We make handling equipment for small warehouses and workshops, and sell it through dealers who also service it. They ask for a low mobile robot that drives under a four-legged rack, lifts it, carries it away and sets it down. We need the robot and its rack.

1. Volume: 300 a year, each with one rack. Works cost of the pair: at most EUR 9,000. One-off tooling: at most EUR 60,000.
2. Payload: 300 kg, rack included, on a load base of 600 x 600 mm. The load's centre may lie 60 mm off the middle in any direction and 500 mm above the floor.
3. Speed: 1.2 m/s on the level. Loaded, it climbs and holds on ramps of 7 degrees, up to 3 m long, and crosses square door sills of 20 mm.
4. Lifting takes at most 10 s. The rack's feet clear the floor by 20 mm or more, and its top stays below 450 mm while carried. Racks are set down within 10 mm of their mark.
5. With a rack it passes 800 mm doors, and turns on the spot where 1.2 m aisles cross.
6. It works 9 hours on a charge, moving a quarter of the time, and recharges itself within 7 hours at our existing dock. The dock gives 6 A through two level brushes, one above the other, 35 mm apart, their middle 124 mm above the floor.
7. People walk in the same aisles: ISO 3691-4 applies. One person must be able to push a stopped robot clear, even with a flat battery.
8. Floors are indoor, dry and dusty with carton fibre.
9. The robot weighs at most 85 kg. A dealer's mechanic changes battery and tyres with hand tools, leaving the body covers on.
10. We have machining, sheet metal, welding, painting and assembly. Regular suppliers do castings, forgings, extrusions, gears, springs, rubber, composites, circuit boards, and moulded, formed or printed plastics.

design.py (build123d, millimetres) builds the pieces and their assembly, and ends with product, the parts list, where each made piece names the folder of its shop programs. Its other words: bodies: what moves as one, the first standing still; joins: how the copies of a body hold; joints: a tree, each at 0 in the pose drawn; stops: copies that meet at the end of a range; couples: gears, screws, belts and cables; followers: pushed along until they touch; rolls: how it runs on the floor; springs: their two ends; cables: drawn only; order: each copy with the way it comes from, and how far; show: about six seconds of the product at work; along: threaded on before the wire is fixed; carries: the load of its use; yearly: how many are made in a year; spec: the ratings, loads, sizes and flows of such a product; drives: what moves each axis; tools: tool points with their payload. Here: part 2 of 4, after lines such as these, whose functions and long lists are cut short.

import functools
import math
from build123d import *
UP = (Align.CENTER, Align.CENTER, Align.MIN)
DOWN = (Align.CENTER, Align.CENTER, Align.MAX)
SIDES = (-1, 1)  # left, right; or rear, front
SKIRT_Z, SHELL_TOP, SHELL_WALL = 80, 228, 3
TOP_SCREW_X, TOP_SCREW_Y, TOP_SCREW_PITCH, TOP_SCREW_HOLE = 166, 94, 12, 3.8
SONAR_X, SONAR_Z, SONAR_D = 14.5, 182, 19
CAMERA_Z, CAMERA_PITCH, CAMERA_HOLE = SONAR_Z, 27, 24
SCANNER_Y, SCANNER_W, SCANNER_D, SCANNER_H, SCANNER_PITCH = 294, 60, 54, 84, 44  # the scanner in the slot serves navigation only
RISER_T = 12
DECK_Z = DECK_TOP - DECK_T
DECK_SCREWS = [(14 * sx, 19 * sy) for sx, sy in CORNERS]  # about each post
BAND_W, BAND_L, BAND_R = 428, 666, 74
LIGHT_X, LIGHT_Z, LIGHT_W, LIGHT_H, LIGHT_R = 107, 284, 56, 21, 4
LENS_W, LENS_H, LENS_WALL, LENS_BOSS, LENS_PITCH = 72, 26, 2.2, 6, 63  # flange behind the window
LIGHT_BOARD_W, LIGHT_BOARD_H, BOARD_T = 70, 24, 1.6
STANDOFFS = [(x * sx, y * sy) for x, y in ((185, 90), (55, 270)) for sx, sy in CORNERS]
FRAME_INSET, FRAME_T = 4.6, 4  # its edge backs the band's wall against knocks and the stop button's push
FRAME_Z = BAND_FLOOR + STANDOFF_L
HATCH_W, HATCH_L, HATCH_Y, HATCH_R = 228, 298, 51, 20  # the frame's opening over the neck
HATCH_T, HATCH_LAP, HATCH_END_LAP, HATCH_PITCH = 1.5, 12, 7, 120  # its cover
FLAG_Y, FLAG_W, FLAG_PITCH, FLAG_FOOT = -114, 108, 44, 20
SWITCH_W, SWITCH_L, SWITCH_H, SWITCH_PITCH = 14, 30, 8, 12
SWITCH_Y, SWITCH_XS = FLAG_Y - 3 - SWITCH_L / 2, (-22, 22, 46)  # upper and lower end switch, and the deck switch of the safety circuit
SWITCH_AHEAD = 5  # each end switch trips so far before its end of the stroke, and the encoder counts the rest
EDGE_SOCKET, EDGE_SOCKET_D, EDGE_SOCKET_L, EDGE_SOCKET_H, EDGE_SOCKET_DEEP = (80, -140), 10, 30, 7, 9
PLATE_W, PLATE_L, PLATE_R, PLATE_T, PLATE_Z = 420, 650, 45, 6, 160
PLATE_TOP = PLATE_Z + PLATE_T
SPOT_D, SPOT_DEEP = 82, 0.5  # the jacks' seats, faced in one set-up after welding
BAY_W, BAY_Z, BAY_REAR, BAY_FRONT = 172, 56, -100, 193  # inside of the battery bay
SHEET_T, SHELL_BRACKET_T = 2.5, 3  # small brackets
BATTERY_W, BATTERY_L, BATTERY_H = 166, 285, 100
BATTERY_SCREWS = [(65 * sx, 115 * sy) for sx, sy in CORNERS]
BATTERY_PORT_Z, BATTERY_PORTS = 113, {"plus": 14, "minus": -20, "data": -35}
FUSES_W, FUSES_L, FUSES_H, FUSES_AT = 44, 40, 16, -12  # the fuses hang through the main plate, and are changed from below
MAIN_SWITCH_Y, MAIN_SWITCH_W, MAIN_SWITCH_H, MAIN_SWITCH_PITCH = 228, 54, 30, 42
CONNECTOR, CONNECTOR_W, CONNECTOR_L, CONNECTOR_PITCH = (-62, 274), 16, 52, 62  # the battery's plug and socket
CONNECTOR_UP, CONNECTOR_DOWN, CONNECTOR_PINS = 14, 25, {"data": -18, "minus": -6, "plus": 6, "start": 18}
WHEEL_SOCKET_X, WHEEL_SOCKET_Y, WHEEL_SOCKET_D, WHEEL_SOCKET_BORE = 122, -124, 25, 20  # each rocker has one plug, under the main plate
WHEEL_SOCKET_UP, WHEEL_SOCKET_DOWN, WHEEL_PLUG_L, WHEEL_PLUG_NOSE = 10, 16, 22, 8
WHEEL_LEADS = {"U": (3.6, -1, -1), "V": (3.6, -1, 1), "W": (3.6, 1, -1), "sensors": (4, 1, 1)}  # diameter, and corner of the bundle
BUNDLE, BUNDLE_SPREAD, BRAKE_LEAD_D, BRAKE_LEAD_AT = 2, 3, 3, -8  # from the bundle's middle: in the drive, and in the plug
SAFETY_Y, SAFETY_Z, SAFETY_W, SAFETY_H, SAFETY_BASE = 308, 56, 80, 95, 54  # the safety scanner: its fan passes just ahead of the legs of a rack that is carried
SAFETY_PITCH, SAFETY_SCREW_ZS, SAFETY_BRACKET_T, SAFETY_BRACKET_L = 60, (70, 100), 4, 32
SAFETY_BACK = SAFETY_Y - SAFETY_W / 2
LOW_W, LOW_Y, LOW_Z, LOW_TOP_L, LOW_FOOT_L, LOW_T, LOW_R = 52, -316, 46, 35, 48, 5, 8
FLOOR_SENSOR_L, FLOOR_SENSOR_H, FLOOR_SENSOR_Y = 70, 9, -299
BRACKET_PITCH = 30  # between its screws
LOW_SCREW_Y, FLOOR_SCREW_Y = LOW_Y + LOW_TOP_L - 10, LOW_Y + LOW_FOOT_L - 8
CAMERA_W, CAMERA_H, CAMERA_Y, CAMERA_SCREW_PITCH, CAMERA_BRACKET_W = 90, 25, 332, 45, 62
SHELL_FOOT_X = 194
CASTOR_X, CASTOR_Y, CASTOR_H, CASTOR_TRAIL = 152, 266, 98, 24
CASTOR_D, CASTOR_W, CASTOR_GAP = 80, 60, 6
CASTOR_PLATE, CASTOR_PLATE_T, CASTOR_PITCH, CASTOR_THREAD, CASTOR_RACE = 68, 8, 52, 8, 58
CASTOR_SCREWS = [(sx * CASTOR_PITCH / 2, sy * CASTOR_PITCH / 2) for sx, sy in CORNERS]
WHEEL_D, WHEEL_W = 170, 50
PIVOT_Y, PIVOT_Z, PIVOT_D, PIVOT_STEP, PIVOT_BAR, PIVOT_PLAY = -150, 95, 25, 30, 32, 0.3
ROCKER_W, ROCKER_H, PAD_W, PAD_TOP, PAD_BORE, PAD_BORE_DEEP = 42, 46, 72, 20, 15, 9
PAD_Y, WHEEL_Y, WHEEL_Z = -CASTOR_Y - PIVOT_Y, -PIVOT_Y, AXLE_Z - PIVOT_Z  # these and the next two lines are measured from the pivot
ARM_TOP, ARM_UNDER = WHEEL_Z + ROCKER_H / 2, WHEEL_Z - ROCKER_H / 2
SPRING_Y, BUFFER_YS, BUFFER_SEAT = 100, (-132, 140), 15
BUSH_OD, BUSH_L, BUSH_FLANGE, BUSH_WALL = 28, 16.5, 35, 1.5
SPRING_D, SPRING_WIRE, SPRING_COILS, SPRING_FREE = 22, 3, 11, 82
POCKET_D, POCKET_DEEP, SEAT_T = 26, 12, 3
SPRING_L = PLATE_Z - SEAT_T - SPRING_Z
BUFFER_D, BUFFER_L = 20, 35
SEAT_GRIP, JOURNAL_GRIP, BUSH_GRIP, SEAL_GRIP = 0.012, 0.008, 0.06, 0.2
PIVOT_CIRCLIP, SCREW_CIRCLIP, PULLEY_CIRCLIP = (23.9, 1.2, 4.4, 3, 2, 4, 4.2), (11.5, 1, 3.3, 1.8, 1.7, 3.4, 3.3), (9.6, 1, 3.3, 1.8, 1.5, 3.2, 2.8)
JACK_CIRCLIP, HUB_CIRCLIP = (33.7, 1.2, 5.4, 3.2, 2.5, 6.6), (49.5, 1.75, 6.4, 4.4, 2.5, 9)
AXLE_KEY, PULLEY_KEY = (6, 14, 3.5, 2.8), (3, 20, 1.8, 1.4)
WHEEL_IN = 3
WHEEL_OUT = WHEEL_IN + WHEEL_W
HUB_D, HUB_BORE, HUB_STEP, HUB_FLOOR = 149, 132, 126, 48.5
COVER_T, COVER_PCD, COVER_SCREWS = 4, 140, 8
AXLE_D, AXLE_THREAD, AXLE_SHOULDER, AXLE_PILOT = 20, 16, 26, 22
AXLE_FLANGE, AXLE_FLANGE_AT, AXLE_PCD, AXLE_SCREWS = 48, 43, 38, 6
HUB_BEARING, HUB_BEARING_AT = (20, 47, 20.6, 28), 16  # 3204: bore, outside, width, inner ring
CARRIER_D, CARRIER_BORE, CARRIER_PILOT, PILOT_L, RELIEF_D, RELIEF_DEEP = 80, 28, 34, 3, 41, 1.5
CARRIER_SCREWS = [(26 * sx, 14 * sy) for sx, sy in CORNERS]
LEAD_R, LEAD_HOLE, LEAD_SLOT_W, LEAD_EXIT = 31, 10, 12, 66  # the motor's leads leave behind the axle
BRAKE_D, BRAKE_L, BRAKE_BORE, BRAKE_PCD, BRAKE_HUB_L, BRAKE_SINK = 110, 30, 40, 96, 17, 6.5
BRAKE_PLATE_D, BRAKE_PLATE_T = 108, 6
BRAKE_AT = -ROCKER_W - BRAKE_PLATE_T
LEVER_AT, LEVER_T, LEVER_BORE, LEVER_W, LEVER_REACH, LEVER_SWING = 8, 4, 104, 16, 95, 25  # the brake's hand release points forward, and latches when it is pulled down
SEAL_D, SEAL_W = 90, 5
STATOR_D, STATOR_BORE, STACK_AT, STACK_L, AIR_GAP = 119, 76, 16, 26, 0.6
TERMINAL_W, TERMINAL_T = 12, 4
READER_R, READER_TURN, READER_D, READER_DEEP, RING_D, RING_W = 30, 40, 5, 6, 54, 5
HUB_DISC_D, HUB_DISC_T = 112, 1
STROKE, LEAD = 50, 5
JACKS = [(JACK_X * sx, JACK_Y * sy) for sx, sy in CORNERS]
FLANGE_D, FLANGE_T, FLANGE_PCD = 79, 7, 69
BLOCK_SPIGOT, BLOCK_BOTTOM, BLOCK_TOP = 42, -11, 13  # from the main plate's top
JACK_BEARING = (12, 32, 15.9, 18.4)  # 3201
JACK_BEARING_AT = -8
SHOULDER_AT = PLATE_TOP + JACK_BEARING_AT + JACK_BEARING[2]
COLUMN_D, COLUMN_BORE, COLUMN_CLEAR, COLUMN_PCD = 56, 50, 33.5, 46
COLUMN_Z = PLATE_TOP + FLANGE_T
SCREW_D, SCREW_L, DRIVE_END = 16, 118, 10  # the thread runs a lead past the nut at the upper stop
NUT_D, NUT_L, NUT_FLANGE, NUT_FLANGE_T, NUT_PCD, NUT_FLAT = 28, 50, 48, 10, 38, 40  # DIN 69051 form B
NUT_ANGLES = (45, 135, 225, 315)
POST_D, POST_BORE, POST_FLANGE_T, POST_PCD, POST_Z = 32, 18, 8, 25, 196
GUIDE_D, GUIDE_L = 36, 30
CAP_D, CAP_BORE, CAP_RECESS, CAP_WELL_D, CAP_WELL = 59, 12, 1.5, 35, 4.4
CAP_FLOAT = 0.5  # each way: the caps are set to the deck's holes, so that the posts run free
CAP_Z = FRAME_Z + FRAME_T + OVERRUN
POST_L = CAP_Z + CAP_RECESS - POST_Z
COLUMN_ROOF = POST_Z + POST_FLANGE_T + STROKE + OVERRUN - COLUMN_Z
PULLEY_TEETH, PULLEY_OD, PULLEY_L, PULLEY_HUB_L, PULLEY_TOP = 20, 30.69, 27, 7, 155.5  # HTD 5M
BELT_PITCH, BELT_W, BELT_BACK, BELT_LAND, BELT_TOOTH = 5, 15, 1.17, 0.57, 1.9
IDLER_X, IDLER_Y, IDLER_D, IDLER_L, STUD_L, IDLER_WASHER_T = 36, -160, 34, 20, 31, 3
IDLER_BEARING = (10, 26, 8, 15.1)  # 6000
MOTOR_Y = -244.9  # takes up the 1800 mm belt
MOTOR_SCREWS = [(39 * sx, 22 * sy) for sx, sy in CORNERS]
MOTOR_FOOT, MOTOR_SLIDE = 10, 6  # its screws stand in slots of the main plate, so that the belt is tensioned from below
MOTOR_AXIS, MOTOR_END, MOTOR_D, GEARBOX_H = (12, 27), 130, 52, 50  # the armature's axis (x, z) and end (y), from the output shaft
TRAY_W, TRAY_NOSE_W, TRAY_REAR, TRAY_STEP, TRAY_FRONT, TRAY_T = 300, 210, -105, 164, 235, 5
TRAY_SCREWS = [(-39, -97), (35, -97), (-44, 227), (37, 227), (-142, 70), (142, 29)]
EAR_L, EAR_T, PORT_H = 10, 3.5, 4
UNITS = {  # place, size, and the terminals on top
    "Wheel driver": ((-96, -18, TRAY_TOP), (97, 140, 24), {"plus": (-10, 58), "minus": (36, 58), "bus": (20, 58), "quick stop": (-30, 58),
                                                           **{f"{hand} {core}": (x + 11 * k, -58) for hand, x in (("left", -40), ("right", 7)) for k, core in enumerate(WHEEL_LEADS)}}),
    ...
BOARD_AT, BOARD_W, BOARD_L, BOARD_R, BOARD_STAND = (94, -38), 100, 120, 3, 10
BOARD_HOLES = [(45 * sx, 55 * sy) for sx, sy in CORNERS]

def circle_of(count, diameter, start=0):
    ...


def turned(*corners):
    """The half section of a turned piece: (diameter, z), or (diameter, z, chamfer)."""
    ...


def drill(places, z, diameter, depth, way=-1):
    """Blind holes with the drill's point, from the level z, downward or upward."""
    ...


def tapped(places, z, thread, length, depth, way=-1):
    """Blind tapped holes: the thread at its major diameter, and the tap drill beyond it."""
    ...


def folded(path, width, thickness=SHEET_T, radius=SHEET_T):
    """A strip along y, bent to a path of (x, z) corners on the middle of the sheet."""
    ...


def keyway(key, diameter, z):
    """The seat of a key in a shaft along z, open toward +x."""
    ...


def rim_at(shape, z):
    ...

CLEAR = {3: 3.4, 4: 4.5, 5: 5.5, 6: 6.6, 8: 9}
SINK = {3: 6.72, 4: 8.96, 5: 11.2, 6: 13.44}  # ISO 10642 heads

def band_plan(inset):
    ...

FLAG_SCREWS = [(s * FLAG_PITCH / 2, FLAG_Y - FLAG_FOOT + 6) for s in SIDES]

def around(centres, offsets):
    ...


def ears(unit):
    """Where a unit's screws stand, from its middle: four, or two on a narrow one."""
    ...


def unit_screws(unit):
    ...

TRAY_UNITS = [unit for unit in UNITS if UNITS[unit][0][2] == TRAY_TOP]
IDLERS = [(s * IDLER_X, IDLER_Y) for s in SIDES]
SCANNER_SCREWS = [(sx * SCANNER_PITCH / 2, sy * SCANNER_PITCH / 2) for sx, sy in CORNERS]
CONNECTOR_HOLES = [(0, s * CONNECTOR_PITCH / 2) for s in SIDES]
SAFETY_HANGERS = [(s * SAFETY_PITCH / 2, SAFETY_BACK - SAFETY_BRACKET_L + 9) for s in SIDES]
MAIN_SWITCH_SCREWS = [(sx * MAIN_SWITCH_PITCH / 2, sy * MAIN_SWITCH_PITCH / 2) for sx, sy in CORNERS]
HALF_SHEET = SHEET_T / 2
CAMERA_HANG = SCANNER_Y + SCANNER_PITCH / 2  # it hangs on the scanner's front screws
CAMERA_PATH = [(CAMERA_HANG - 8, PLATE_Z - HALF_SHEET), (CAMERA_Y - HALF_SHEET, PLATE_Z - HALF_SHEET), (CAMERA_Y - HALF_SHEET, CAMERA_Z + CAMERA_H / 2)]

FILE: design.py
CAMERA_HOLES = [(CAMERA_HANG, s * SCANNER_PITCH / 2, PLATE_Z - HALF_SHEET, CLEAR[4]) for s in SIDES] + [(CAMERA_Y - HALF_SHEET, s * CAMERA_SCREW_PITCH / 2, CAMERA_Z, CLEAR[3]) for s in SIDES]


def make_camera_bracket():
    """x runs along the robot."""
    with BuildPart() as bracket:
        add(folded(CAMERA_PATH, CAMERA_BRACKET_W))
        for (x, y, z, diameter), tilt in zip(CAMERA_HOLES, (0, 0, 90, 90)):
            with Locations(Location((x, y, z), (0, tilt, 0))):
                Cylinder(diameter / 2, SHEET_T, mode=Mode.SUBTRACT)
    return bracket.part


SAFETY_WEB, SAFETY_FLANGE = SAFETY_BACK - SAFETY_BRACKET_T / 2, PLATE_Z - SAFETY_BRACKET_T / 2
SAFETY_PATH = [(SAFETY_BACK - SAFETY_BRACKET_L, SAFETY_FLANGE), (SAFETY_WEB, SAFETY_FLANGE), (SAFETY_WEB, SAFETY_SCREW_ZS[0] - 10)]
SAFETY_SCREWS = [(s * SAFETY_PITCH / 2, z) for z in SAFETY_SCREW_ZS for s in SIDES]
SAFETY_HOLES = [(0, (y, x, SAFETY_FLANGE)) for x, y in SAFETY_HANGERS] + [(1, (SAFETY_WEB, x, z)) for x, z in SAFETY_SCREWS]  # leg, place


def make_scanner_bracket():
    """The safety scanner hangs on it under the main plate; x runs along the robot."""
    with BuildPart() as bracket:
        add(folded(SAFETY_PATH, SAFETY_W, SAFETY_BRACKET_T, SAFETY_BRACKET_T))
        with Locations(*[Location(place, (0, 90 * leg, 0)) for leg, place in SAFETY_HOLES]):
            Cylinder(CLEAR[5] / 2, SAFETY_BRACKET_T, mode=Mode.SUBTRACT)
    return bracket.part


SHELL_BRACKET_W, SHELL_BRACKET_H = 26, SHELL_TOP - SHELL_WALL - PLATE_TOP
SHELL_BRACKET_FACES = (SHELL_BRACKET_H - SHELL_BRACKET_T / 2, SHELL_BRACKET_T / 2)
SHELL_BRACKET_PATH = [(TOP_SCREW_X - 8, SHELL_BRACKET_FACES[0]), *[(TOP_SCREW_X + 13, z) for z in SHELL_BRACKET_FACES], (SHELL_FOOT_X + 8, SHELL_BRACKET_FACES[1])]


def make_shell_bracket():
    with BuildPart() as bracket:
        add(folded(SHELL_BRACKET_PATH, SHELL_BRACKET_W, SHELL_BRACKET_T, SHELL_BRACKET_T))
        for x, z, diameter in ((TOP_SCREW_X, SHELL_BRACKET_H, 3), (SHELL_FOOT_X, SHELL_BRACKET_T, CLEAR[4])):
            with Locations(*[(x, s * TOP_SCREW_PITCH / 2, z) for s in SIDES]):
                Cylinder(diameter / 2, SHELL_BRACKET_T, align=DOWN, mode=Mode.SUBTRACT)
    return bracket.part


def make_scanner_riser():
    with BuildPart() as riser:
        with BuildSketch():
            RectangleRounded(SCANNER_W + 2, SCANNER_W + 2, 6)
            Circle(15, mode=Mode.SUBTRACT)
        extrude(amount=RISER_T)
        with Locations(*SCANNER_SCREWS):
            Cylinder(CLEAR[4] / 2, RISER_T, align=UP, mode=Mode.SUBTRACT)
    return riser.part


TRAY_TAPS = [place for unit in TRAY_UNITS for place in unit_screws(unit)]
BOARD_POSTS, BOARD_POST_D = around([BOARD_AT], BOARD_HOLES), 4.2


def tray_outline():
    half = [(TRAY_W / 2, TRAY_REAR), (TRAY_W / 2, TRAY_STEP), (TRAY_NOSE_W / 2, TRAY_STEP), (TRAY_NOSE_W / 2, TRAY_FRONT)]
    with BuildSketch(mode=Mode.PRIVATE) as outline:
        Polygon(*half, *[(-x, y) for x, y in reversed(half)], align=None)
        fillet(outline.vertices(), 6)
        with Locations(*TRAY_SCREWS):
            Circle(2.5, mode=Mode.SUBTRACT)
    return outline.sketch


def make_electronics_tray():
    with BuildPart() as tray:
        extrude(tray_outline(), amount=TRAY_T)
        for places, diameter in ((TRAY_TAPS, 4), (BOARD_POSTS, BOARD_POST_D)):
            with Locations(*places):
                Cylinder(diameter / 2, TRAY_T, align=UP, mode=Mode.SUBTRACT)
    return tray.part


def make_control_board():
    with BuildPart() as board:
        with BuildSketch():
            RectangleRounded(BOARD_W, BOARD_L, BOARD_R)
            with Locations(*BOARD_HOLES):
                Circle(1.6, mode=Mode.SUBTRACT)
        extrude(amount=BOARD_T)
    return board.part


# ---- Rocker and hub drive

PAD_END, PAD_STEP, PAD_UNDER = PAD_Y - 37, PAD_Y + 39, CASTOR_H - PIVOT_Z
PAD_SHOULDER = PAD_STEP + 24  # the pad keeps its width until the arm is deep
ARM_START, ARM_END, ARM_R = 60, WHEEL_Y + 36, 12
ROCKER_PAD_SCREWS = around([(0, PAD_Y)], CASTOR_SCREWS)
ROCKER_DRIVE_SCREWS = around([(WHEEL_Y, WHEEL_Z)], CARRIER_SCREWS)
ROCKER_BORES = [(0, 0, BUSH_OD), (WHEEL_Y, WHEEL_Z, CARRIER_PILOT)]
ROCKER_CHAMFERS = (BUSH_WALL, 0.5)  # at each bore's mouths; the pivot's clears the bend under the bush's flange
ROCKER_POCKETS = [(SPRING_Y, ARM_TOP, POCKET_DEEP), (BUFFER_YS[0], PAD_TOP, PAD_TOP - BUFFER_SEAT)]  # for the spring and the rear buffer: place, top, depth


def rocker_side():
    """Seen along the pivot: the wheel's end to the right, the castor's pad to the left."""
    with BuildSketch(mode=Mode.PRIVATE) as side:
        Polygon((PAD_END, PAD_TOP), (PAD_END, PAD_UNDER), (PAD_STEP, PAD_UNDER), (-12, -PAD_TOP), (ARM_START, ARM_UNDER), (ARM_END, ARM_UNDER), (ARM_END, ARM_TOP), (ARM_START, ARM_TOP), (20, PAD_TOP), align=None)
        fillet(side.vertices().filter_by(lambda v: PAD_END < v.X < ARM_END), ARM_R)
        fillet(side.vertices().group_by(Axis.X)[-1], 8)
    return side.sketch


def lead_slot():
    """Takes the motor's leads from the stator carrier, past the brake, to the rocker's inner side."""
    near, far = WHEEL_Y - LEAD_R, WHEEL_Y - LEAD_EXIT - BUNDLE
    with BuildSketch(mode=Mode.PRIVATE) as slot:
        with Locations(((near + far) / 2, WHEEL_Z)):
            SlotCenterToCenter(near - far, LEAD_SLOT_W)
    return slot.sketch


def make_rocker():
    """The pivot is the x axis."""
    with BuildPart() as rocker:
        extrude(Plane.YZ * rocker_side(), amount=PAD_W / 2, both=True)
        with Locations(*[(s * (PAD_W + ROCKER_W) / 4, PAD_SHOULDER, 0) for s in SIDES]):
            Box((PAD_W - ROCKER_W) / 2, 2 * WHEEL_Y, 2 * ROCKER_H, align=(Align.CENTER, Align.MIN, Align.CENTER), mode=Mode.SUBTRACT)
        for (y, z, diameter), edge in zip(ROCKER_BORES, ROCKER_CHAMFERS):
            with Locations(Location((0, y, z), (0, 90, 0))):
                Cylinder(diameter / 2, PAD_W, mode=Mode.SUBTRACT)
            chamfer(rocker.edges(Select.LAST).filter_by(GeomType.CIRCLE), edge)
        with Locations(*[Location((0, y, z), (0, 90, 0)) for y, z in ROCKER_DRIVE_SCREWS]):
            Cylinder(CLEAR[6] / 2, PAD_W, mode=Mode.SUBTRACT)
        extrude(Plane.YZ * lead_slot(), amount=PAD_W / 2, both=True, mode=Mode.SUBTRACT)
        for y, top, deep in ROCKER_POCKETS:
            with Locations((0, y, top)):
                Cylinder(POCKET_D / 2, deep, align=DOWN, mode=Mode.SUBTRACT)
        with Locations(*[(x, y, PAD_TOP) for x, y in ROCKER_PAD_SCREWS]):
            CounterBoreHole(CLEAR[CASTOR_THREAD] / 2, PAD_BORE / 2, PAD_BORE_DEEP, PAD_TOP - PAD_UNDER)
    return rocker.part


def make_rocker_spring():
    """Drawn as the tube that its coils fill, at its fitted length."""
    with BuildPart() as spring:
        Cylinder(SPRING_D / 2, SPRING_L, align=UP)
        Cylinder(SPRING_D / 2 - SPRING_WIRE, SPRING_L, align=UP, mode=Mode.SUBTRACT)
    return spring.part


def make_spring_seat():
    """z points down from the main plate."""
    spigot = SPRING_D - 2 * SPRING_WIRE - 1.5
    with BuildPart() as seat:
        revolve(turned((CLEAR[6], 0), (SPRING_D + 2, 0, 0.3), (SPRING_D + 2, SEAT_T, 0.3), (spigot, SEAT_T), (spigot, 2 * SEAT_T, 1), (CLEAR[6], 2 * SEAT_T)), Axis.Z)
    return seat.part


STACK_END, HUB_BEARING_END, HUB_FACE = STACK_AT + STACK_L, HUB_BEARING_AT + HUB_BEARING[2], WHEEL_OUT + HUB_DISC_T
BRAKE_HUB_END, AXLE_END = BRAKE_AT - BRAKE_HUB_L, BRAKE_AT - BRAKE_L
AXLE_STEP, KEY_AT = BRAKE_HUB_END + 1, BRAKE_AT - 0.5 - AXLE_KEY[1] / 2
AXLE_PITCH, AXLE_RUN_OUT = 1.5, 2.5
AXLE_PLACES = circle_of(AXLE_SCREWS, AXLE_PCD)


def make_axle():
    """Solid; its nut draws the brake's hub, the spacer and the bearing's inner ring against the shoulder."""
    shank, journal, pilot = AXLE_D - 0.03, AXLE_D + JOURNAL_GRIP, AXLE_PILOT - 0.04
    with BuildPart() as axle:
        revolve(turned((0, AXLE_END), (AXLE_THREAD, AXLE_END, 1), (AXLE_THREAD, AXLE_STEP), (shank, AXLE_STEP, 0.5), (shank, HUB_BEARING_AT - 1), (journal, HUB_BEARING_AT - 0.5), (journal, HUB_BEARING_END),
                       (AXLE_SHOULDER, HUB_BEARING_END, 0.3), (AXLE_SHOULDER, AXLE_FLANGE_AT), (AXLE_FLANGE, AXLE_FLANGE_AT, 0.3), (AXLE_FLANGE, HUB_FLOOR, 0.5), (pilot, HUB_FLOOR), (pilot, HUB_FACE, 1), (0, HUB_FACE)), Axis.Z)
        add(keyway(AXLE_KEY, AXLE_D, KEY_AT), mode=Mode.SUBTRACT)
        with Locations(*[(x, y, AXLE_FLANGE_AT) for x, y in AXLE_PLACES]):
            Cylinder(2.5, HUB_FLOOR - AXLE_FLANGE_AT, align=UP, mode=Mode.SUBTRACT)
    return axle.part


def make_axle_spacer():
    with BuildPart() as spacer:
        revolve(turned((AXLE_D + 0.1, BRAKE_AT, 0.3), (AXLE_SHOULDER, BRAKE_AT, 0.3), (AXLE_SHOULDER, HUB_BEARING_AT, 0.3), (AXLE_D + 0.1, HUB_BEARING_AT, 0.3)), Axis.Z)
    return spacer.part


CARRIER_TAP = (6, 14, 16)
READER_AT = circle_of(1, 2 * READER_R, READER_TURN)[0]


def make_stator_carrier():
    """Carries the stator, the seal's lip and the bearing, whose outer ring slides into an H7 seat."""
    pilot, seat, bore, groove = CARRIER_PILOT - 0.04, STATOR_BORE - 0.06, HUB_BEARING[1] + 0.012, HUB_BEARING_END + HUB_CIRCLIP[1] + 0.1
    relief = HUB_BEARING_AT - RELIEF_DEEP
    with BuildPart() as carrier:
        revolve(turned((CARRIER_BORE, -PILOT_L), (pilot, -PILOT_L, 0.5), (pilot, 0), (CARRIER_D, 0, 1), (CARRIER_D, STACK_AT, 0.3), (seat, STACK_AT), (seat, STACK_END, 0.5), (bore, STACK_END, 0.5),
                       (bore, groove), (HUB_CIRCLIP[0], groove), (HUB_CIRCLIP[0], HUB_BEARING_END), (bore, HUB_BEARING_END), (bore, HUB_BEARING_AT), (RELIEF_D, HUB_BEARING_AT), (RELIEF_D, relief), (CARRIER_BORE, relief)), Axis.Z)  # groove to DIN 472
        add(tapped(CARRIER_SCREWS, 0, *CARRIER_TAP, way=1) + drill([READER_AT], STACK_END, READER_D + 0.1, READER_DEEP), mode=Mode.SUBTRACT)
        with Locations((LEAD_R, 0)):
            Cylinder(LEAD_HOLE / 2, STACK_END, align=UP, mode=Mode.SUBTRACT)  # sealed with silicone round the leads
    return carrier.part


BRAKE_PLACES = circle_of(4, BRAKE_PCD, 45)


def make_brake_plate():
    """Its spigot centres it in the rocker's bore; its screws also hold the stator carrier."""
    pilot, relief = CARRIER_PILOT - 0.04, BRAKE_AT + RELIEF_DEEP
    with BuildPart() as plate:
        revolve(turned((RELIEF_D, BRAKE_AT), (BRAKE_PLATE_D, BRAKE_AT, 0.5), (BRAKE_PLATE_D, -ROCKER_W, 0.5), (pilot, -ROCKER_W), (pilot, PILOT_L - ROCKER_W, 0.5), (CARRIER_BORE, PILOT_L - ROCKER_W), (CARRIER_BORE, relief), (RELIEF_D, relief)), Axis.Z)
        with Locations(*[Location((x, y, BRAKE_AT), (180, 0, 0)) for x, y in CARRIER_SCREWS]):
            CounterSinkHole(CLEAR[6] / 2, SINK[6] / 2, counter_sink_angle=90)
        with Locations(*[(x, y, BRAKE_AT) for x, y in BRAKE_PLACES]):
            Cylinder(2, BRAKE_PLATE_T, align=UP, mode=Mode.SUBTRACT)
    return plate.part


HUB_RIM, ROTOR_END = WHEEL_IN + COVER_T, STACK_END + 1
HUB_TAP = (3, 7.5, 9.5)
COVER_PLACES = circle_of(COVER_SCREWS, COVER_PCD, 22.5)


def make_hub():
    with BuildPart() as hub:
        revolve(turned((HUB_BORE, HUB_RIM, 0.5), (HUB_D, HUB_RIM, 0.5), (HUB_D, WHEEL_OUT, 1), (HUB_DISC_D + 2 * HUB_DISC_T, WHEEL_OUT), (HUB_DISC_D, HUB_FACE), (AXLE_PILOT, HUB_FACE), (AXLE_PILOT, HUB_FLOOR, 0.5),
                       (HUB_STEP, HUB_FLOOR), (HUB_STEP, ROTOR_END), (HUB_BORE, ROTOR_END)), Axis.Z)
        add(tapped(COVER_PLACES, HUB_RIM, *HUB_TAP, way=1), mode=Mode.SUBTRACT)
        with Locations(*[(x, y, HUB_FACE) for x, y in AXLE_PLACES]):
            CounterSinkHole(CLEAR[5] / 2, SINK[5] / 2, counter_sink_angle=90)  # behind the skirt
    return hub.part


COVER_BACK, COVER_BORE = HUB_RIM + 2, SEAL_D - 5


def make_hub_cover():
    pilot = HUB_BORE - 0.05
    with BuildPart() as cover:
        revolve(turned((SEAL_D, WHEEL_IN, 0.5), (HUB_D, WHEEL_IN, 0.3), (HUB_D, HUB_RIM, 0.3), (pilot, HUB_RIM), (pilot, COVER_BACK, 0.5), (COVER_BORE, COVER_BACK), (COVER_BORE, WHEEL_IN + SEAL_W), (SEAL_D, WHEEL_IN + SEAL_W)), Axis.Z)
        with Locations(*[Location((x, y, WHEEL_IN), (180, 0, 0)) for x, y in COVER_PLACES]):
            CounterSinkHole(CLEAR[3] / 2, SINK[3] / 2, counter_sink_angle=90)
    return cover.part


# ---- Lift

CIRCLIP_AT = JACK_BEARING_AT + JACK_BEARING[2]


def make_bearing_block():
    """z = 0 is the main plate's top."""
    seat, pilot = JACK_BEARING[1] - SEAT_GRIP, COLUMN_BORE - 0.05
    with BuildPart() as block:
        revolve(turned((27, BLOCK_BOTTOM), (BLOCK_SPIGOT, BLOCK_BOTTOM, 1), (BLOCK_SPIGOT, -SPOT_DEEP), (FLANGE_D, -SPOT_DEEP, 0.5), (FLANGE_D, FLANGE_T, 0.5), (pilot, FLANGE_T), (pilot, BLOCK_TOP, 0.8), (seat, BLOCK_TOP, 0.8),
                       (seat, CIRCLIP_AT + 1.3), (JACK_CIRCLIP[0], CIRCLIP_AT + 1.3), (JACK_CIRCLIP[0], CIRCLIP_AT), (seat, CIRCLIP_AT), (seat, JACK_BEARING_AT), (27, JACK_BEARING_AT)), Axis.Z)  # groove to DIN 472
        with Locations(*circle_of(4, FLANGE_PCD)):
            Hole(CLEAR[5] / 2)
    return block.part


COLUMN_L = FRAME_Z - COLUMN_Z
COLUMN_TAP = (4, 10, 13)


def make_column():
    with BuildPart() as column:
        revolve(turned((COLUMN_BORE, 0, 0.8), (FLANGE_D, 0, 0.5), (FLANGE_D, FLANGE_T, 0.5), (COLUMN_D, FLANGE_T), (COLUMN_D, COLUMN_L, 0.5), (GUIDE_D, COLUMN_L, 0.5), (GUIDE_D, COLUMN_L - GUIDE_L),
                       (COLUMN_CLEAR, COLUMN_L - GUIDE_L), (COLUMN_CLEAR, COLUMN_ROOF), (COLUMN_BORE, COLUMN_ROOF)), Axis.Z)
        with Locations(*circle_of(4, FLANGE_PCD)):
            Cylinder(CLEAR[5] / 2, FLANGE_T, align=UP, mode=Mode.SUBTRACT)
        add(tapped(circle_of(4, COLUMN_PCD), COLUMN_L, *COLUMN_TAP), mode=Mode.SUBTRACT)
    return column.part


POST_TAP = (4, 10, 13)
NUT_PLACES = circle_of(4, NUT_PCD, NUT_ANGLES[0])


def make_post():
    journal, socket = POST_D - 0.06, NUT_L - NUT_FLANGE_T + 1
    with BuildPart() as post:
        revolve(turned((NUT_D + 0.1, 0, 0.5), (NUT_FLANGE, 0, 0.5), (NUT_FLANGE, POST_FLANGE_T, 0.5), (journal, POST_FLANGE_T), (journal, POST_L, 0.8), (POST_BORE, POST_L), (POST_BORE, socket), (NUT_D + 0.1, socket)), Axis.Z)
        with Locations(*NUT_PLACES):
            Cylinder(2.5, POST_FLANGE_T, align=UP, mode=Mode.SUBTRACT)
        add(tapped(circle_of(4, POST_PCD), POST_L, *POST_TAP), mode=Mode.SUBTRACT)
    return post.part


CAP_T, CAP_HOLE = DECK_Z - CAP_Z, 4 + 2 * CAP_FLOAT

def make_post_cap():
    """With the deck off, the ball screw is greased through the cap's bore and the hollow post."""
    socket, well = POST_D + 2 * CAP_FLOAT, CAP_T - CAP_WELL
    with BuildPart() as cap:
        revolve(turned((CAP_BORE, CAP_RECESS), (socket, CAP_RECESS), (socket, 0, 0.3), (CAP_D, 0, 0.5), (CAP_D, CAP_T, 0.5), (CAP_WELL_D, CAP_T, 0.3), (CAP_WELL_D, well), (CAP_BORE, well)), Axis.Z)
        with Locations(*circle_of(4, POST_PCD)):
            Cylinder(CAP_HOLE / 2, CAP_T, align=UP, mode=Mode.SUBTRACT)
        with Locations(*DECK_SCREWS):
            Cylinder(3, CAP_T, align=UP, mode=Mode.SUBTRACT)
    return cap.part


IDLER_Z = PLATE_Z - STUD_L
IDLER_STACK = 2 * IDLER_BEARING[2]


def make_idler():
    seat = IDLER_BEARING[1] - SEAT_GRIP
    with BuildPart() as idler:
        revolve(turned((seat, 0, 0.5), (IDLER_D, 0, 0.5), (IDLER_D, IDLER_L, 0.5), (22, IDLER_L), (22, IDLER_STACK), (seat, IDLER_STACK)), Axis.Z)
    return idler.part


def make_idler_stud():
    """The washer under its end clamps the bearings' inner rings; its foot keeps the idler from creeping up."""
    with BuildPart() as stud:
        revolve(turned((CLEAR[6], 0.3), (IDLER_BEARING[0] - 0.01, 0.3, 0.4), (IDLER_BEARING[0] - 0.01, IDLER_STACK), (14.5, IDLER_STACK), (14.5, IDLER_L + 1), (24, IDLER_L + 1, 0.3), (24, STUD_L, 0.5), (CLEAR[6], STUD_L)), Axis.Z)
    return stud.part


FRAME_SCREWS = around(JACKS, circle_of(4, COLUMN_PCD))
SWITCH_SCREWS = [(x, SWITCH_Y + s * SWITCH_PITCH / 2) for x in SWITCH_XS for s in SIDES]
HATCH_SCREWS = [(s * (HATCH_W + HATCH_LAP) / 2, HATCH_Y + k * HATCH_PITCH) for s in SIDES for k in (-1, 0, 1)]


def frame_outline():
    with BuildSketch(mode=Mode.PRIVATE) as outline:
        add(band_plan(FRAME_INSET))
        with GridLocations(2 * LIGHT_X, BAND_L, 2, 2):
            RectangleRounded(LENS_W + 14, 70, 6, mode=Mode.SUBTRACT)
        with Locations((0, -BAND_L / 2)):
            RectangleRounded(28, 116, 6, mode=Mode.SUBTRACT)  # for the stop button
        with Locations((0, HATCH_Y)):
            RectangleRounded(HATCH_W, HATCH_L, HATCH_R, mode=Mode.SUBTRACT)
        with Locations(EDGE_SOCKET):
            Circle(EDGE_SOCKET_D / 2 + 0.25, mode=Mode.SUBTRACT)
        with Locations((0, FLAG_Y)):
            RectangleRounded(FLAG_W + 6, 8, 2, mode=Mode.SUBTRACT)
        with Locations(*JACKS):
            Circle(POST_D / 2 + 0.8, mode=Mode.SUBTRACT)  # keeps the guide bush in
    return outline.sketch


def make_upper_frame():
    with BuildPart() as frame:
        extrude(frame_outline(), amount=FRAME_T)
        with Locations(*[(x, y, FRAME_T) for x, y in FRAME_SCREWS]):
            CounterSinkHole(CLEAR[4] / 2, SINK[4] / 2, counter_sink_angle=90)
        for places, thread in ((STANDOFFS + HATCH_SCREWS, 4), (SWITCH_SCREWS, 3)):
            with Locations(*places):
                Cylinder(thread / 2, FRAME_T, align=UP, mode=Mode.SUBTRACT)
    return frame.part


def make_service_cover():
    with BuildPart() as cover:
        with BuildSketch():
            with Locations((0, HATCH_Y)):
                RectangleRounded(HATCH_W + 2 * HATCH_LAP, HATCH_L + 2 * HATCH_END_LAP, HATCH_R)
            with Locations(*HATCH_SCREWS):
                Circle(2.5, mode=Mode.SUBTRACT)
        extrude(amount=HATCH_T)
    return cover.part


FLAG_EVEN = DECK_Z - FRAME_Z + SWITCH_H / 2  # from the lowered deck to the switches' middle
FLAG_SHORT = FLAG_EVEN + SWITCH_AHEAD  # on the right: covers the lower switch and the deck switch as the deck comes down
FLAG_LONG = FLAG_EVEN + STROKE - SWITCH_AHEAD  # on the left: leaves the upper switch as the deck comes up
FLAG_PATH = [(-FLAG_FOOT, -HALF_SHEET), (0, -HALF_SHEET), (0, -FLAG_LONG)]
FLAG_HOLES = [(y - FLAG_Y, -x, -HALF_SHEET, CLEAR[3]) for x, y in FLAG_SCREWS]


def make_lift_flag():
    """Hangs under the deck; x runs along the robot."""
    with BuildPart() as flag:
        add(folded(FLAG_PATH, FLAG_W))
        with Locations((0, 0, -FLAG_SHORT)):
            Box(2 * SHEET_T, FLAG_W, STROKE, align=(Align.CENTER, Align.MAX, Align.MAX), mode=Mode.SUBTRACT)
        with Locations(*[hole[:3] for hole in FLAG_HOLES]):
            Cylinder(CLEAR[3] / 2, SHEET_T, mode=Mode.SUBTRACT)
    return flag.part


# ---- Standard parts

def make_screw(standard, d, length):
    """ISO 4762 cap, ISO 7380 button and ISO 10642 countersunk socket screws."""
    tip = [(0, -length), (d, -length, min(0.12 * d, 0.6))]
    if standard == "ISO4762":
        head, top, key = {3: 5.5, 4: 7, 5: 8.5, 6: 10, 8: 13}[d], d, {3: 2.5, 4: 3, 5: 4, 6: 5, 8: 6}[d]
        corners = [(d, 0), (head, 0), (head, top, 0.1 * d), (0, top)]
    elif standard == "ISO7380":
        head, top, key = 1.9 * d, 0.55 * d, {3: 2, 4: 2.5, 5: 3}[d]
        corners = [(d, 0), (head, 0), (head, 0.15 * top), (0.9 * head, 0.4 * top), (0.7 * head, 0.75 * top), (0.45 * head, top), (0, top)]
    else:
        top, key = 0, {3: 2, 4: 2.5, 5: 3, 6: 4}[d]
        corners = [(d, (d - SINK[d]) / 2), (SINK[d], 0), (0, 0)]
    with BuildPart() as screw:
        revolve(turned(*tip, *corners), Axis.Z)
        with BuildSketch(Plane.XY.offset(top)):
            RegularPolygon(key / 2, 6, major_radius=False)
        extrude(amount=-0.45 * d, mode=Mode.SUBTRACT)
    return screw.part


def make_lens_screw():
    with BuildPart() as screw:
        revolve(turned((0, -6.5), (0.4, -6.5), (2.2, -4.7), (2.2, 0), (4.2, 0), (4.2, 1.8, 0.7), (0, 1.8)), Axis.Z)
    return screw.part


def ring(bore, outside, width, edge=0.0):
    with BuildPart() as part:
        revolve(turned(*[(d, z, edge) if edge else (d, z) for d, z in ((bore, 0), (outside, 0), (outside, width), (bore, width))]), Axis.Z)
    return part.part


def make_inner_ring(bearing):
    return ring(bearing[0], bearing[3], bearing[2], 0.3)


def make_outer_ring(bearing):
    return ring(bearing[3] + 0.1, bearing[1], bearing[2], 0.3)


def hexagon_nut(thread, across, high):
    with BuildPart() as nut:
        with BuildSketch():
            RegularPolygon(across / 2, 6, major_radius=False)
            Circle(thread / 2, mode=Mode.SUBTRACT)
        extrude(amount=high)
    return nut.part


def make_key(key):
    width, length = key[:2]
    with BuildPart(mode=Mode.PRIVATE) as bar:
        with BuildSketch():
            SlotOverall(length, width)
        extrude(amount=width)
    return bar.part


def make_pivot_bush():
    with BuildPart() as bush:
        revolve(turned((PIVOT_D, BUSH_WALL - BUSH_L), (BUSH_OD + BUSH_GRIP, BUSH_WALL - BUSH_L, 0.4), (BUSH_OD + BUSH_GRIP, 0), (BUSH_FLANGE, 0), (BUSH_FLANGE, BUSH_WALL), (PIVOT_D, BUSH_WALL, 0.8)), Axis.Z)
    return bush.part


def make_buffer():
    """z points down from the main plate."""
    with BuildPart() as buffer:
        revolve(turned((0, -PLATE_T), (6, -PLATE_T, 0.5), (6, 0), (BUFFER_D, 0), (BUFFER_D, BUFFER_L), (0, BUFFER_L)), Axis.Z)
    return buffer.part


def make_cable_lug():
    with BuildPart() as terminal:
        with BuildSketch():
            Circle(3.3)
            Rectangle(7, 4, align=(Align.MAX, Align.CENTER))
            Circle(1.6, mode=Mode.SUBTRACT)
        extrude(amount=0.8)
        with Locations(Location((-11.5, 0, 2.5), (0, 90, 0))):
            Cylinder(2.5, 11)
    return terminal.part


# ---- Bought units, by their outsides

def make_castor_plate():
    """Its top is z = 0; the ball race hangs under it."""
    with BuildPart() as plate:
        with BuildSketch():
            RectangleRounded(CASTOR_PLATE, CASTOR_PLATE, 5)
            with Locations(*CASTOR_SCREWS):
                Circle(CASTOR_THREAD / 2, mode=Mode.SUBTRACT)
        extrude(amount=-CASTOR_PLATE_T)
        Cylinder(CASTOR_RACE / 2, 12, align=DOWN)
        Cylinder(10, 15, align=DOWN)
    return plate.part


CASTOR_AXLE = (0, CASTOR_TRAIL, CASTOR_D / 2 - CASTOR_H)


def make_castor_fork():
    with BuildPart() as fork:
        with Locations((0, 0, -12.1)):
            Cylinder(CASTOR_RACE / 2, 4.5, align=DOWN)
        with BuildSketch(Plane.YZ):
            Polygon((1 - CASTOR_RACE / 2, -16), (-12, CASTOR_AXLE[2] + 4), CASTOR_AXLE[1:], (CASTOR_TRAIL + 10, -30), (CASTOR_RACE / 2 - 1, -16), align=None)
            with Locations(CASTOR_AXLE[1:]):
                Circle(CASTOR_D / 2 - 6)
                Circle(7.55, mode=Mode.SUBTRACT)
        extrude(amount=CASTOR_GAP / 2 - 0.2, both=True)
        Cylinder(10.05, 15.1, align=DOWN, mode=Mode.SUBTRACT)
    return fork.part


def make_castor_wheels():
    """Both wheels on their axle, which is z."""
    face, gap = CASTOR_W / 2, CASTOR_GAP / 2
    with BuildPart() as wheels:
        revolve(turned((0, 0), (15, 0), (15, gap), (CASTOR_D, gap), (CASTOR_D, face), (CASTOR_D - 16, face), (CASTOR_D - 18, face - 1), (0, face - 1)), Axis.Z)
        fillet(wheels.edges().filter_by(GeomType.CIRCLE).filter_by(lambda e: e.radius > CASTOR_D / 2 - 0.1), 3)
        mirror(about=Plane.XY)
    return wheels.part


def make_tyre():
    with BuildPart() as tyre:
        revolve(turned((HUB_D + 0.1, WHEEL_IN), (WHEEL_D, WHEEL_IN), (WHEEL_D, WHEEL_OUT), (HUB_D + 0.1, WHEEL_OUT)), Axis.Z)
        fillet(tyre.edges().filter_by(GeomType.CIRCLE).filter_by(lambda e: e.radius > WHEEL_D / 2 - 0.1), 5)
    return tyre.part


def make_stator():
    with BuildPart() as stator:
        with Locations((0, 0, STACK_AT)):
            Cylinder(STATOR_D / 2, STACK_L, align=UP)
            Cylinder(STATOR_BORE / 2, STACK_L, align=UP, mode=Mode.SUBTRACT)
            with PolarLocations(STATOR_D / 2, 27):
                Box(4, 2, STACK_L, align=UP, mode=Mode.SUBTRACT)  # slot mouths
        with Locations((0, 0, STACK_AT + STACK_L / 2)):
            with PolarLocations(49.5, 27, start_angle=180 / 27):
                Box(15, 9, STACK_L + 10)  # coils
        with Locations((RING_D / 2 + 1, 0, STACK_END)):
            Box(15, TERMINAL_W, TERMINAL_T, align=(Align.MIN, Align.CENTER, Align.MIN))  # joins the leads to coils, Hall sensors and encoder
    return stator.part


def make_rotor():
    with BuildPart() as rotor:
        revolve(turned((STATOR_D + 2 * AIR_GAP, STACK_AT - 1), (HUB_BORE - 0.06, STACK_AT - 1, 0.5), (HUB_BORE - 0.06, ROTOR_END, 0.5), (STATOR_D + 2 * AIR_GAP, ROTOR_END)), Axis.Z)
        with Locations((0, 0, STACK_AT - 1)):
            with PolarLocations(STATOR_D / 2 + AIR_GAP, 30):
                Box(5, 1, STACK_L + 2, align=UP, mode=Mode.SUBTRACT)  # between the magnets
    return rotor.part


def make_encoder_reader():
    with BuildPart() as reader:
        Cylinder(READER_D / 2, READER_DEEP + RING_W + 0.5, align=UP)
    return reader.part


def make_shaft_seal():
    with BuildPart() as seal:
        revolve(turned((CARRIER_D + 3, 0), (SEAL_D + SEAL_GRIP, 0, 0.4), (SEAL_D + SEAL_GRIP, SEAL_W, 0.4), (SEAL_D - 3, SEAL_W), (SEAL_D - 3, 2), (CARRIER_D + 4, 2), (CARRIER_D + 4, SEAL_W - 0.5), (CARRIER_D + 2, SEAL_W - 0.5), (CARRIER_D, SEAL_W - 1.8)), Axis.Z)
    return seal.part


def make_wheel_brake():
    """Magnet, springs, armature and disc in one case, with a groove for the hand release."""
    low, high = AXLE_END + LEVER_AT, AXLE_END + LEVER_AT + LEVER_T
    with BuildPart() as brake:
        revolve(turned((BRAKE_BORE, AXLE_END, 1), (BRAKE_D, AXLE_END, 1), (BRAKE_D, low), (LEVER_BORE, low), (LEVER_BORE, high), (BRAKE_D, high), (BRAKE_D, BRAKE_AT, 0.5), (BRAKE_BORE, BRAKE_AT, 0.5)), Axis.Z)
        with Locations(*[Location((x, y, AXLE_END), (180, 0, 0)) for x, y in BRAKE_PLACES]):
            CounterBoreHole(CLEAR[4] / 2, 4, BRAKE_SINK)
    return brake.part


def make_wheel_brake_lever():
    """Its cams, which lift the armature, aren't drawn"""
    with BuildPart() as lever:
        with BuildSketch(Plane.XY.offset(AXLE_END + LEVER_AT + 0.05)):
            Circle(BRAKE_D / 2)
            with Locations((-LEVER_REACH / 2, 0)):
                SlotOverall(LEVER_REACH, LEVER_W)
            Circle(LEVER_BORE / 2 + 0.05, mode=Mode.SUBTRACT)
        extrude(amount=LEVER_T - 0.1)
    return lever.part


def make_wheel_brake_hub():
    """Its splines, which take the disc, aren't drawn"""
    with BuildPart() as hub:
        revolve(turned((AXLE_D, BRAKE_HUB_END, 0.3), (BRAKE_BORE - 1, BRAKE_HUB_END, 0.5), (BRAKE_BORE - 1, BRAKE_AT, 0.5), (AXLE_D, BRAKE_AT, 0.3)), Axis.Z)
        with Locations((0, 0, BRAKE_HUB_END)):
            Box(AXLE_D / 2 + AXLE_KEY[3], AXLE_KEY[0], BRAKE_HUB_L, align=(Align.MIN, Align.CENTER, Align.MIN), mode=Mode.SUBTRACT)
    return hub.part


PULLEY_KEY_AT = PULLEY_TOP - 1 - PULLEY_KEY[1] / 2


def drive_end(origin):
    """The corners of a shaft's lower end, with the groove for the circlip under its pulley."""
    groove, root = PULLEY_TOP - PULLEY_L - origin, PULLEY_CIRCLIP[0]
    return [(0, groove - 3), (DRIVE_END, groove - 3, 0.5), (DRIVE_END, groove - 1.1), (root, groove - 1.1), (root, groove), (DRIVE_END, groove)]


def make_ball_screw():
    """The shoulder that stands on the bearing is z = 0."""
    journal = PULLEY_TOP - SHOULDER_AT
    seat, root, groove = JACK_BEARING[0] + JOURNAL_GRIP, SCREW_CIRCLIP[0], -JACK_BEARING[2]
    with BuildPart() as screw:
        revolve(turned(*drive_end(SHOULDER_AT), (DRIVE_END, journal), (seat, journal, 0.3), (seat, groove - 1.1), (root, groove - 1.1), (root, groove), (seat, groove), (seat, 0),
                       (SCREW_D, 0), (SCREW_D, SCREW_L, 0.8), (0, SCREW_L)), Axis.Z)
        add(keyway(PULLEY_KEY, DRIVE_END, PULLEY_KEY_AT - SHOULDER_AT), mode=Mode.SUBTRACT)
    return screw.part


def make_ball_nut():
    """The flange's face that carries the post is z = 0."""
    with BuildPart() as nut:
        with BuildSketch():
            Circle(NUT_FLANGE / 2)
            Rectangle(NUT_FLANGE, NUT_FLAT, mode=Mode.INTERSECT)
            with Locations(*NUT_PLACES, *circle_of(2, NUT_PCD)):
                Circle(CLEAR[5] / 2, mode=Mode.SUBTRACT)
        extrude(amount=-NUT_FLANGE_T)
        Cylinder(NUT_D / 2, NUT_L - NUT_FLANGE_T, align=UP)
        chamfer(rim_at(nut, NUT_L - NUT_FLANGE_T), 0.8)
        Cylinder(SCREW_D / 2 + 0.2, 3 * NUT_L, mode=Mode.SUBTRACT)
    return nut.part


def make_pulley():
    """The hub's end is z = 0; a groove and the keyway lie on x, the set screw on y."""
    with BuildPart() as pulley:
        revolve(turned((DRIVE_END, 0), (23, 0), (23, PULLEY_HUB_L), (36, PULLEY_HUB_L), (36, PULLEY_HUB_L + 1.5), (PULLEY_OD, PULLEY_HUB_L + 1.5), (PULLEY_OD, PULLEY_L - 1.5), (36, PULLEY_L - 1.5), (36, PULLEY_L), (DRIVE_END, PULLEY_L)), Axis.Z)
        with Locations((0, 0, PULLEY_HUB_L + 1.5)):
            with PolarLocations(PULLEY_OD / 2, PULLEY_TEETH):
                Box(2 * 2.16, 3.1, PULLEY_L - PULLEY_HUB_L - 3, align=UP, mode=Mode.SUBTRACT)
        with Locations(Location((0, 0, PULLEY_HUB_L / 2), (-90, 0, 0))):
            Cylinder(2, 12, align=UP, mode=Mode.SUBTRACT)
        Box(DRIVE_END / 2 + PULLEY_KEY[3], PULLEY_KEY[0], PULLEY_L, align=(Align.MIN, Align.CENTER, Align.MIN), mode=Mode.SUBTRACT)
    return pulley.part


SET_SCREW_L = 6


def make_set_screw():
    with BuildPart() as screw:
        revolve(turned((0, -SET_SCREW_L), (4, -SET_SCREW_L, 0.5), (4, 0), (0, 0)), Axis.Z)
        with BuildSketch():
            RegularPolygon(1, 6, major_radius=False)
        extrude(amount=-2, mode=Mode.SUBTRACT)
    return screw.part


PITCH_R = PULLEY_TEETH * BELT_PITCH / (2 * math.pi)
PULLEYS = [*JACKS, (0, MOTOR_Y)]
BELT_WHEELS = [(JACKS[0], PITCH_R), (IDLERS[0], -IDLER_D / 2 - BELT_BACK), (PULLEYS[4], PITCH_R), (IDLERS[1], -IDLER_D / 2 - BELT_BACK), (JACKS[1], PITCH_R), (JACKS[3], PITCH_R), (JACKS[2], PITCH_R)]


@functools.cache
def belt_runs():
    """For each wheel, anticlockwise: its centre, its radius (negative on the belt's back), the heading in, the wrap, and the straight that follows."""
    headings, straights = [], []
    for (a, ra), (b, rb) in zip(BELT_WHEELS, BELT_WHEELS[1:] + BELT_WHEELS[:1]):
        apart = math.dist(a, b)
        headings.append(math.atan2(b[1] - a[1], b[0] - a[0]) - math.asin((rb - ra) / apart))
        straights.append(math.sqrt(apart**2 - (rb - ra) ** 2))
    return [(centre, r, headings[k - 1], (headings[k] - headings[k - 1]) % math.copysign(math.tau, r), straights[k]) for k, (centre, r) in enumerate(BELT_WHEELS)]


def belt_point(along, out=0.0):
    """The point so far along the pitch line, and so far toward the belt's back."""
    for (x, y), r, heading, wrap, straight in belt_runs():
        if along <= r * wrap + straight + 1e-6:
            heading, run = heading + min(along, r * wrap) / r, max(along - r * wrap, 0)
            return x + (r + out) * math.sin(heading) + run * math.cos(heading), y - (r + out) * math.cos(heading) + run * math.sin(heading)
        along -= r * wrap + straight


BELT_STARTS = [sum(r * wrap + straight for _, r, _, wrap, straight in belt_runs()[:k]) for k in range(len(BELT_WHEELS) + 1)]
BELT_L = BELT_STARTS[-1]
BELT_TEETH = round(BELT_L / BELT_PITCH)


def pulley_turn(centre):
    """The angle that puts a pulley's groove under a tooth of the belt."""
    k = [wheel[0] for wheel in BELT_WHEELS].index(centre)
    step = BELT_L / BELT_TEETH
    x, y = belt_point((math.ceil(BELT_STARTS[k] / step) + 1.5) * step)
    angle, pitch = math.degrees(math.atan2(y - centre[1], x - centre[0])), 360 / PULLEY_TEETH
    outward = math.degrees(math.atan2(centre[1], centre[0]))
    return angle + round((outward - angle) / pitch) * pitch


def make_belt():
    step = BELT_L / BELT_TEETH
    tooth = [(-1.45, 0), (-0.8, BELT_TOOTH), (0.8, BELT_TOOTH), (1.45, 0)]
    with BuildPart() as belt:
        with BuildSketch():
            with BuildLine():
                for start, end, (_, r, _, wrap, _) in zip(BELT_STARTS, BELT_STARTS[1:], belt_runs()):
                    ThreePointArc(*[belt_point(start + f * r * wrap, BELT_BACK) for f in (0, 0.5, 1)])
                    Line(belt_point(start + r * wrap, BELT_BACK), belt_point(end, BELT_BACK))
            make_face()
            add(Face(Wire.make_polygon([belt_point((k + 0.5) * step + u, -BELT_LAND - deep) for k in range(BELT_TEETH) for u, deep in tooth])), mode=Mode.SUBTRACT)
        extrude(amount=BELT_W / 2, both=True)
    return belt.part


MOTOR_PORTS = [(MOTOR_AXIS[0] + MOTOR_D / 2, y, MOTOR_AXIS[1]) for y in (MOTOR_END - 26, MOTOR_END - 9)]  # power, encoder


def make_lift_motor():
    """Worm gearbox, motor and encoder. The foot is z = 0."""
    with BuildPart() as motor:
        with BuildSketch():
            RectangleRounded(92, 66, 5)
            with Locations(*MOTOR_SCREWS):
                Circle(2.5, mode=Mode.SUBTRACT)
        extrude(amount=MOTOR_FOOT)
        with BuildSketch():
            RectangleRounded(64, 66, 8)
        extrude(amount=GEARBOX_H)
        with Locations(Location((MOTOR_AXIS[0], 33, MOTOR_AXIS[1]), (-90, 0, 0))):
            Cylinder(MOTOR_D / 2, MOTOR_END - 33, align=UP)
            with Locations((0, 0, MOTOR_END - 33 - 18)):
                Cylinder(MOTOR_D / 2 + 0.6, 2, align=UP)
        Cylinder(DRIVE_END / 2 + 0.05, 30.1, align=UP, mode=Mode.SUBTRACT)
    return motor.part


def make_lift_motor_shaft():
    with BuildPart() as shaft:
        revolve(turned(*drive_end(PLATE_TOP), (DRIVE_END, 30), (0, 30)), Axis.Z)
        add(keyway(PULLEY_KEY, DRIVE_END, PULLEY_KEY_AT - PLATE_TOP), mode=Mode.SUBTRACT)
    return shaft.part


def make_unit(unit):
    """A cased unit with a foot to screw down and its terminals on top."""
    _, (w, l, h), ports = UNITS[unit]
    with BuildPart() as case:
        with BuildSketch():
            RectangleRounded(w, l + 2 * EAR_L, 3)
            with Locations(*ears(unit)):
                Circle(CLEAR[4] / 2, mode=Mode.SUBTRACT)
        extrude(amount=EAR_T)
        Box(w, l, h, align=UP)
        chamfer(rim_at(case, h), 1)
        with Locations(*[(x, y, h) for x, y in ports.values()]):
            Box(9, 9, PORT_H, align=UP)
        if unit == "Fuse block":
            with BuildSketch():
                with Locations((0, FUSES_AT)):
                    RectangleRounded(FUSES_W, FUSES_L, 5)
            extrude(amount=-FUSES_H)  # the fuses, behind a sealed lid
        if w > 90:
            with Locations((0, -8 if unit == "Computer" else 0, h)):
                with GridLocations(8, 0, 11, 1):
                    Box(2, l - 40, PORT_H, align=UP)  # cooling fins
    return case.part


def make_battery():
    with BuildPart() as battery:
        Box(BATTERY_W, BATTERY_L, BATTERY_H, align=UP)
        fillet(battery.edges().filter_by(Axis.Z), 6)
        with Locations(*BATTERY_SCREWS):
            Cylinder(2.5, 9, align=UP, mode=Mode.SUBTRACT)
        with Locations(*[(x, BATTERY_L / 2, BATTERY_PORT_Z - BAY_Z) for x in BATTERY_PORTS.values()]):
            Box(12, 4, 12)
    return battery.part


def make_battery_socket():
    """Its flange lies on z = 0."""
    with BuildPart() as socket:
        with BuildSketch():
            RectangleRounded(CONNECTOR_W + 4, CONNECTOR_PITCH + 10, 3)
            with Locations(*CONNECTOR_HOLES):
                Circle(CLEAR[4] / 2, mode=Mode.SUBTRACT)
        extrude(amount=EAR_T)
        with BuildSketch(Plane.XY.offset(-PLATE_T)):
            RectangleRounded(CONNECTOR_W, CONNECTOR_L, 2)
        extrude(amount=PLATE_T + CONNECTOR_UP)
        with BuildSketch():
            RectangleRounded(CONNECTOR_W - 4, CONNECTOR_L - 4, 1)
        extrude(amount=-PLATE_T, mode=Mode.SUBTRACT)
    return socket.part


def make_battery_plug():
    """Its shoulder is z = 0."""
    with BuildPart() as body:
        with BuildSketch():
            RectangleRounded(CONNECTOR_W, CONNECTOR_L, 2)
        extrude(amount=-CONNECTOR_DOWN)
        with BuildSketch():
            RectangleRounded(CONNECTOR_W - 4.2, CONNECTOR_L - 4.2, 1)
        extrude(amount=PLATE_T - 0.5)
        chamfer(rim_at(body, PLATE_T - 0.5), 0.5)
    return body.part


WHEEL_PINS = {**{core: (a * BUNDLE_SPREAD, -b * BUNDLE_SPREAD) for core, (_, a, b) in WHEEL_LEADS.items()}, "brake": (BRAKE_LEAD_AT, 0)}


def make_wheel_socket():
    """Its flange lies on z = 0."""
    floor = WHEEL_PLUG_NOSE + 0.5 - WHEEL_SOCKET_DOWN
    with BuildPart() as socket:
        revolve(turned((0, floor), (WHEEL_SOCKET_BORE, floor), (WHEEL_SOCKET_BORE, -WHEEL_SOCKET_DOWN), (WHEEL_SOCKET_D, -WHEEL_SOCKET_DOWN, 0.5), (WHEEL_SOCKET_D, 0), (31, 0), (31, 3, 0.5),
                       (22, 3), (22, WHEEL_SOCKET_UP, 0.5), (0, WHEEL_SOCKET_UP)), Axis.Z)
    return socket.part


def make_wheel_plug():
    """Its shoulder is z = 0; it grips each of its leads."""
    nose = WHEEL_SOCKET_BORE - 0.2
    with BuildPart() as body:
        revolve(turned((0, -WHEEL_PLUG_L), (24, -WHEEL_PLUG_L, 1), (24, 0), (nose, 0), (nose, WHEEL_PLUG_NOSE, 0.5), (0, WHEEL_PLUG_NOSE)), Axis.Z)
    return body.part


def make_edge_socket():
    """Angled, with its plug in: it lies along x on z = 0, and its tail leaves downward."""
    with BuildPart() as socket:
        with BuildSketch():
            SlotCenterPoint(((EDGE_SOCKET_L - 7) / 2, 0), (0, 0), 14)
        extrude(amount=EDGE_SOCKET_H)
        Cylinder(EDGE_SOCKET_D / 2, EDGE_SOCKET_DEEP, align=DOWN)
    return socket.part


MAIN_SWITCH_STUD = 14


def make_main_switch():
    """The panel's inner face is z = 0; the knob hangs below it."""
    with BuildPart() as switch:
        with BuildSketch():
            RectangleRounded(MAIN_SWITCH_W, MAIN_SWITCH_W, 6)
        extrude(amount=MAIN_SWITCH_H)
        with Locations(*MAIN_SWITCH_SCREWS):
            Cylinder(2, 11, align=UP, mode=Mode.SUBTRACT)
        with Locations(*[(s * MAIN_SWITCH_STUD, 0, MAIN_SWITCH_H) for s in SIDES]):
            Cylinder(5, 8, align=UP)
        Cylinder(16, 7, align=DOWN)
        Box(8, 30, 18, align=DOWN)
    return switch.part


def make_scanner():
    with BuildPart() as scanner:
        with BuildSketch():
            RectangleRounded(SCANNER_W, SCANNER_W, 8)
        extrude(amount=SHELL_TOP - SHELL_WALL - 3 - PLATE_TOP - RISER_T)
        Cylinder(SCANNER_D / 2, SCANNER_H, align=UP)
        fillet(rim_at(scanner, SCANNER_H), 5)
        with Locations(*SCANNER_SCREWS):
            Cylinder(2, 9, align=UP, mode=Mode.SUBTRACT)
    return scanner.part


def make_safety_scanner():
    """Its foot is z = 0; the beam leaves through the hood over the base."""
    rim = SAFETY_H - 6
    with BuildPart() as scanner:
        with BuildSketch():
            RectangleRounded(SAFETY_W, SAFETY_W, 5)
        extrude(amount=SAFETY_BASE)
        revolve(turned((0, SAFETY_BASE), (SAFETY_W - 20, SAFETY_BASE), (SAFETY_W - 4, rim), (SAFETY_W - 4, SAFETY_H, 1.5), (0, SAFETY_H)), Axis.Z)
        with Locations(*[Location((x, -SAFETY_W / 2, z - SAFETY_Z), (-90, 0, 0)) for x, z in SAFETY_SCREWS]):
            Cylinder(2.5, 8, align=UP, mode=Mode.SUBTRACT)
    return scanner.part


def make_camera():
    """Its back is z = 0."""
    with BuildPart() as camera:
        with BuildSketch():
            RectangleRounded(CAMERA_W, CAMERA_H, 10)
        extrude(amount=CAMERA_H)
        with Locations(*[(s * CAMERA_SCREW_PITCH / 2, 0, 0) for s in SIDES]):
            Cylinder(1.5, 5, align=UP, mode=Mode.SUBTRACT)
        with Locations(*[(k * CAMERA_PITCH, 0, CAMERA_H) for k in (-1, 0, 1)]):
            Cylinder(4, 1, align=DOWN, mode=Mode.SUBTRACT)
    return camera.part


FLOOR_SCREWS = [(s * BRACKET_PITCH / 2, FLOOR_SCREW_Y) for s in SIDES]


def make_floor_sensor():
    """Its top is z = 0."""
    with BuildPart() as sensor:
        with BuildSketch():
            RectangleRounded(LOW_W, FLOOR_SENSOR_L, 2)
        extrude(amount=-FLOOR_SENSOR_H)
        with Locations(*[Location((x, y - FLOOR_SENSOR_Y, -FLOOR_SENSOR_H), (180, 0, 0)) for x, y in FLOOR_SCREWS]):
            CounterBoreHole(CLEAR[3] / 2, 3.2, 3)
    return sensor.part


def make_end_switch():
    with BuildPart() as switch:
        Box(SWITCH_W, SWITCH_L, SWITCH_H, align=DOWN)
        with GridLocations(0, SWITCH_PITCH, 1, 2):
            Hole(CLEAR[3] / 2)
    return switch.part


SENSOR_DEEP = 20


def make_sonar():
    with BuildPart() as sonar:
        revolve(turned((0, -SENSOR_DEEP), (16, -SENSOR_DEEP, 0.5), (16, 0), (SONAR_D, 0), (SONAR_D, 2, 0.6), (0, 2)), Axis.Z)
    return sonar.part
